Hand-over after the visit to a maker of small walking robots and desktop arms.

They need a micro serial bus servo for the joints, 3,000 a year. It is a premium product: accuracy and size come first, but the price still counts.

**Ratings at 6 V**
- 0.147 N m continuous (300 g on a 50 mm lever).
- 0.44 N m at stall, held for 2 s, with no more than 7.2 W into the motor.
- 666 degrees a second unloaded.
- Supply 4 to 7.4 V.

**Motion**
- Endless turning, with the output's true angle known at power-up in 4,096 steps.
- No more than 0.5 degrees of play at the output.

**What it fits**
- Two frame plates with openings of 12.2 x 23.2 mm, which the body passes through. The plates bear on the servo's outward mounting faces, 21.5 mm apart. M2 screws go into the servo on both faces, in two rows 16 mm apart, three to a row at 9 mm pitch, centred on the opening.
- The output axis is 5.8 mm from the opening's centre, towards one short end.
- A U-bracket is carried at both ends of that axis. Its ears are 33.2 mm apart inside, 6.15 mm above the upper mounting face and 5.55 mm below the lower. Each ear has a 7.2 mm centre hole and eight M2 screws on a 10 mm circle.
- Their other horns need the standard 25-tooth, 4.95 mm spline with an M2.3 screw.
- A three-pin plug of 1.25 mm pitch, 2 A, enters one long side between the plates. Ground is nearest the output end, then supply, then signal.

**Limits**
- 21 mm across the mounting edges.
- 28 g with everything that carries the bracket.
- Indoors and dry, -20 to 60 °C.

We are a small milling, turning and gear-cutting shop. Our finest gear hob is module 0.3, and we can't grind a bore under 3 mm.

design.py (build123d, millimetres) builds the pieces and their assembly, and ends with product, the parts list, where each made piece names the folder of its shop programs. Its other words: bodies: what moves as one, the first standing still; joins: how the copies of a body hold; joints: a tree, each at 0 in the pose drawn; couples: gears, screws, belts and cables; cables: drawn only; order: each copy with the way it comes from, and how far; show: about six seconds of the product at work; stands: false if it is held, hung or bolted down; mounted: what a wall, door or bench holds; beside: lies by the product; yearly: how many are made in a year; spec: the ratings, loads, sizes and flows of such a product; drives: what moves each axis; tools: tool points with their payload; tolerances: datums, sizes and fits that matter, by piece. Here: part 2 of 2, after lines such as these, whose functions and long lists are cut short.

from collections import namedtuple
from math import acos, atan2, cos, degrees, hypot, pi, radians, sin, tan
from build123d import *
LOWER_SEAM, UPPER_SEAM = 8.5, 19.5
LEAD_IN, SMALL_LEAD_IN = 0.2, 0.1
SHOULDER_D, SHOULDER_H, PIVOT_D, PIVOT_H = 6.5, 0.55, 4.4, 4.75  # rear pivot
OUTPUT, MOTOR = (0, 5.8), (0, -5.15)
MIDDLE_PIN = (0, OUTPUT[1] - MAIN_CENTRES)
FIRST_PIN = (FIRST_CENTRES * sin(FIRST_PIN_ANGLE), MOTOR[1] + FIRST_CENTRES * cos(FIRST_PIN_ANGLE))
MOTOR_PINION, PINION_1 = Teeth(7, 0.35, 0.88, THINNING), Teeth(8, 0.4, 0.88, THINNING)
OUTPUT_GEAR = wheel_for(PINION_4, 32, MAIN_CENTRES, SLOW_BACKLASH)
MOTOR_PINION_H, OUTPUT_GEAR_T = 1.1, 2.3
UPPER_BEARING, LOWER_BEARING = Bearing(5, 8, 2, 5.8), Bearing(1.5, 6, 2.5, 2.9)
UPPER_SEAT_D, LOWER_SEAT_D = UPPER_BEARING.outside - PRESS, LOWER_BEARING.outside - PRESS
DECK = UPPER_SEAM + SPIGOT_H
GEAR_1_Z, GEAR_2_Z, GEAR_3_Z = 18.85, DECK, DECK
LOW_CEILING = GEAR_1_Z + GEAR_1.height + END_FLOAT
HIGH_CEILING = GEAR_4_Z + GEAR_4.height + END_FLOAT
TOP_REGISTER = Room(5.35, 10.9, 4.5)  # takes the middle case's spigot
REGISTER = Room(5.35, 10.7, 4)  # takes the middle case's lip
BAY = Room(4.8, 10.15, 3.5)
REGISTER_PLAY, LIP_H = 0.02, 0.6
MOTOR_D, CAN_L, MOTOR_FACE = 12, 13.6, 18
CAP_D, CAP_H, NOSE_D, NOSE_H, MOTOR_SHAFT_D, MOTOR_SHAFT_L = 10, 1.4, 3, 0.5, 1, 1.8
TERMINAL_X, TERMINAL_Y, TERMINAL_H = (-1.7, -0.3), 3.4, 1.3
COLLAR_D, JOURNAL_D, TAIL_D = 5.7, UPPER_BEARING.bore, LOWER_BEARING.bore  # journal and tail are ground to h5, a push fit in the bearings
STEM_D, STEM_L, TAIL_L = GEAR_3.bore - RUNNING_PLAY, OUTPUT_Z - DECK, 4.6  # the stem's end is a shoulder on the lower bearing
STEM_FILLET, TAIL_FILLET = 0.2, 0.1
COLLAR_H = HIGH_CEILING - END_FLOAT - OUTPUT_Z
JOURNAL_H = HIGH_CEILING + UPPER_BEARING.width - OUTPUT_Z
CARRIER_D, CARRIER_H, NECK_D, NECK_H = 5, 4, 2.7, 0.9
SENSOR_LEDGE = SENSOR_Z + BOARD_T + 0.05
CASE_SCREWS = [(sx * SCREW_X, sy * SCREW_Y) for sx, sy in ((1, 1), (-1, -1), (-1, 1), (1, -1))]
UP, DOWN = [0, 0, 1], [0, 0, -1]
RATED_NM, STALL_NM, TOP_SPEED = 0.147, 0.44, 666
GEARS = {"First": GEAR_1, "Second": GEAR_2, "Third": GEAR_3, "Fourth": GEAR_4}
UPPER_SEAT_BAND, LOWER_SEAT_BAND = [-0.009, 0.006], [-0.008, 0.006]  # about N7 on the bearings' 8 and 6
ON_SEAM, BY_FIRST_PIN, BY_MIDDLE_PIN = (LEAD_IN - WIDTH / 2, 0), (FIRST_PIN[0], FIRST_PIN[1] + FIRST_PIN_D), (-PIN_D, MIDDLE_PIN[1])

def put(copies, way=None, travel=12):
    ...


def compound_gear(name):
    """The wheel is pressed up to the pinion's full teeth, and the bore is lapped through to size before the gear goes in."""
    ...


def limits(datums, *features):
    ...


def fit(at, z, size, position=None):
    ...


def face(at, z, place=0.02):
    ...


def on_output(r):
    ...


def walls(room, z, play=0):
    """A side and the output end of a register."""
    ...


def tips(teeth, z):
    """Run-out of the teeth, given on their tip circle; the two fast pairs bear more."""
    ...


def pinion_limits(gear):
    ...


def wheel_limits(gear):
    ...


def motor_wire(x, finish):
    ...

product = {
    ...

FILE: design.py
    # Rails: VM, 4 to 7.4 V, from socket pin 2 through a 2 A fuse and a reverse-polarity FET, with ground on pin 1; 3.3 V, 20 mA, from the regulator.
    # Motor: an interlocked MOSFET bridge (3.4 A; drive, coast, brake) with a shunt, on the driver board, by the two wires below.
    # By the shunt and the supply divider the controller holds the motor to 1.7 A and 7.2 W, so that the stalled servo draws 1.3 A at 6 V.
    # At any supply, and in a reversal, it ends a pulse at the socket's 2 A.
    # Stall: 3.7 mN m x 205 x 0.6 for the gears = 0.45 N m; the controller cuts it after 2 s. The bus lead is an accessory.
    # Encoder and thermistor: on the sensor board, read by its controller.
    # Header: ground, 3.3 V, both bridge inputs, the shunt, the supply divider and the bus signal from socket pin 3.
    # There is no holding brake and no stop input: an emergency stop cuts VM.
    "cables": [motor_wire(TERMINAL_X[0], "black rubber"), motor_wire(TERMINAL_X[1], "red rubber")],
    # The train is built in the upturned top case, so that each gear finds its pin or stem standing.
    "order": [  # meshes, pins, bearings and bush are greased as they go in, and the grease is not drawn
        put(["Top case-1"]),
        put(["Upper bearing outer ring-1", "Upper bearing inner ring-1"], DOWN),
        put(["First gear pin-1", "Middle gear pin-1"], DOWN),
        put(["Output shaft-1"], DOWN, 18),
        *[step for name in reversed(GEARS) for step in compound_gear(name)],
        {"group": "middle", "steps": [put(["Middle case-1"]), put(["Lower bearing outer ring-1", "Lower bearing inner ring-1"], UP)]},
        put(["@middle"], DOWN),
        {"group": "motor", "steps": [put(["Motor-1", "Motor rotor-1"]), put(["Motor pinion-1"], UP)]},
        put(["@motor"], DOWN, 16),
        {"group": "magnet", "steps": [put(["Magnet carrier-1"]), put(["Encoder magnet-1"], DOWN)]},
        put(["@magnet"], DOWN, 18),
        {"group": "boards", "steps": [put(["Driver board-1"]), put(["Bus socket-1"], UP), put(["Board header-1"], UP), put(["Sensor board-1"], UP)]},
        put(["@boards"], DOWN, 14),  # the motor wires are then soldered from below
        {"group": "bottom", "steps": [put(["Bottom case-1"]), put(["Insulating film-1"], UP)]},
        put(["@bottom"], DOWN),
        put([f"Case screw-{k + 1}" for k in range(len(CASE_SCREWS))], DOWN, 30),
        {"group": "idler", "steps": [put(["Rear disc-1"]), put(["Rear disc bush-1"], UP)]},
        put(["@idler"], DOWN),
        put(["Rear disc screw-1"], DOWN),
        put(["Drive disc-1", "Drive disc screw-1"], UP),
    ],
    "show": [
        {"move": {"output": 180}, "seconds": 1.2},
        {"move": {"output": -180}, "seconds": 1.8},
        {"move": {"output": 0}, "seconds": 1.2},
        {"move": {"output": 360}, "seconds": 1.8, "steady": True},
    ],
    "tolerances": {
        "Top case": limits(
            [[*ON_SEAM, UPPER_SEAM], [*OUTPUT, HIGH_CEILING + 1], [*MIDDLE_PIN, HIGH_CEILING + 0.5]],
            fit(OUTPUT, HIGH_CEILING + 1, UPPER_SEAT_BAND), fit(MIDDLE_PIN, HIGH_CEILING + 0.5, "H7", 0.02), fit(FIRST_PIN, LOW_CEILING + 1, "H6", 0.02),
            *walls(TOP_REGISTER, UPPER_SEAM + LEAD_IN), face(BY_FIRST_PIN, LOW_CEILING), face(BY_MIDDLE_PIN, HIGH_CEILING),
            face(on_output(UPPER_SEAT_D / 2 - LEAD_IN), HIGH_CEILING + UPPER_BEARING.width)),
        "Middle case": limits(
            [[*ON_SEAM, UPPER_SEAM], [*OUTPUT, DECK - 1], [*MIDDLE_PIN, DECK - 1]],
            fit(OUTPUT, DECK - 1, LOWER_SEAT_BAND), fit(MIDDLE_PIN, DECK - 1, "H7", 0.02), fit(FIRST_PIN, GEAR_1_Z - 0.5, "H7", 0.02),
            fit(MOTOR, DECK - 1, "H8", 0.02), *walls(TOP_REGISTER, UPPER_SEAM + LEAD_IN, REGISTER_PLAY), *walls(REGISTER, LOWER_SEAM - LEAD_IN, REGISTER_PLAY),
            face(BY_MIDDLE_PIN, DECK), face(BY_FIRST_PIN, GEAR_1_Z), face(on_output(LOWER_SEAT_D / 2 - LEAD_IN), DECK - LOWER_BEARING.width),
            face((-NOSE_D, MOTOR[1]), MOTOR_FACE, 0.05), face(on_output(BAY.half_w - LEAD_IN), SENSOR_LEDGE, 0.05)),
        "Bottom case": limits(
            [[*ON_SEAM, LOWER_SEAM], *[wall["at"] for wall in walls(REGISTER, LOWER_SEAM - LEAD_IN)]],
            *walls(REGISTER, LOWER_SEAM - LEAD_IN), fit(on_output(PIVOT_D / 2), -PIVOT_H / 2, "h8", 0.1)),
        "Output shaft": limits(
            [[JOURNAL_D / 2, 0, JOURNAL_H - 1], [TAIL_D / 2, 0, -STEM_L - 1], [STEM_D, 0, 0]],
            fit((JOURNAL_D / 2, 0), JOURNAL_H - 1, "h5"), fit((STEM_D / 2, 0), -STEM_L / 2, "h5", 0.01), fit((TAIL_D / 2, 0), -STEM_L - 1, "h5"),
            tips(OUTPUT_GEAR, OUTPUT_GEAR_T / 2), face((STEM_D / 2 - TAIL_FILLET, 0), -STEM_L, 0.03), face((COLLAR_D / 2 - LEAD_IN, 0), COLLAR_H, 0.03)),
        "Motor pinion": limits([[0, 0, MOTOR_PINION_H / 2]], fit((0, 0), MOTOR_PINION_H / 2, "H8"), tips(MOTOR_PINION, MOTOR_PINION_H / 2)),
        **{f"{name} pinion": pinion_limits(gear) for name, gear in GEARS.items()},
        **{f"{name} wheel": wheel_limits(gear) for name, gear in GEARS.items()},
        "Magnet carrier": limits([[NECK_D / 2 - LEAD_IN, 0, CARRIER_H], [0, 0, CARRIER_H - 1]], fit((0, 0), CARRIER_H - 1, "H6"), fit((0, 0), 1, "H9", 0.03)),
    },
    "stands": False,
    "mounted": ["Top case-1", "Bottom case-1"],
    "beside": ["Drive disc-1", "Drive disc screw-1"],
    "spec": {
        "grams": 22.6,
        "volts": 6, "watts": 7.2, "celsius": [-20, 60],
        "loads": [{"joint": "output", "newton_metres": STALL_NM}],
        "mates": [["Output shaft-1", "M2.3x0.4"], ["Top case-1", "M2"], ["Bottom case-1", "M2"], ["Drive disc-1", "PCD 10"], ["Rear disc-1", "PCD 10"]],
    },
}
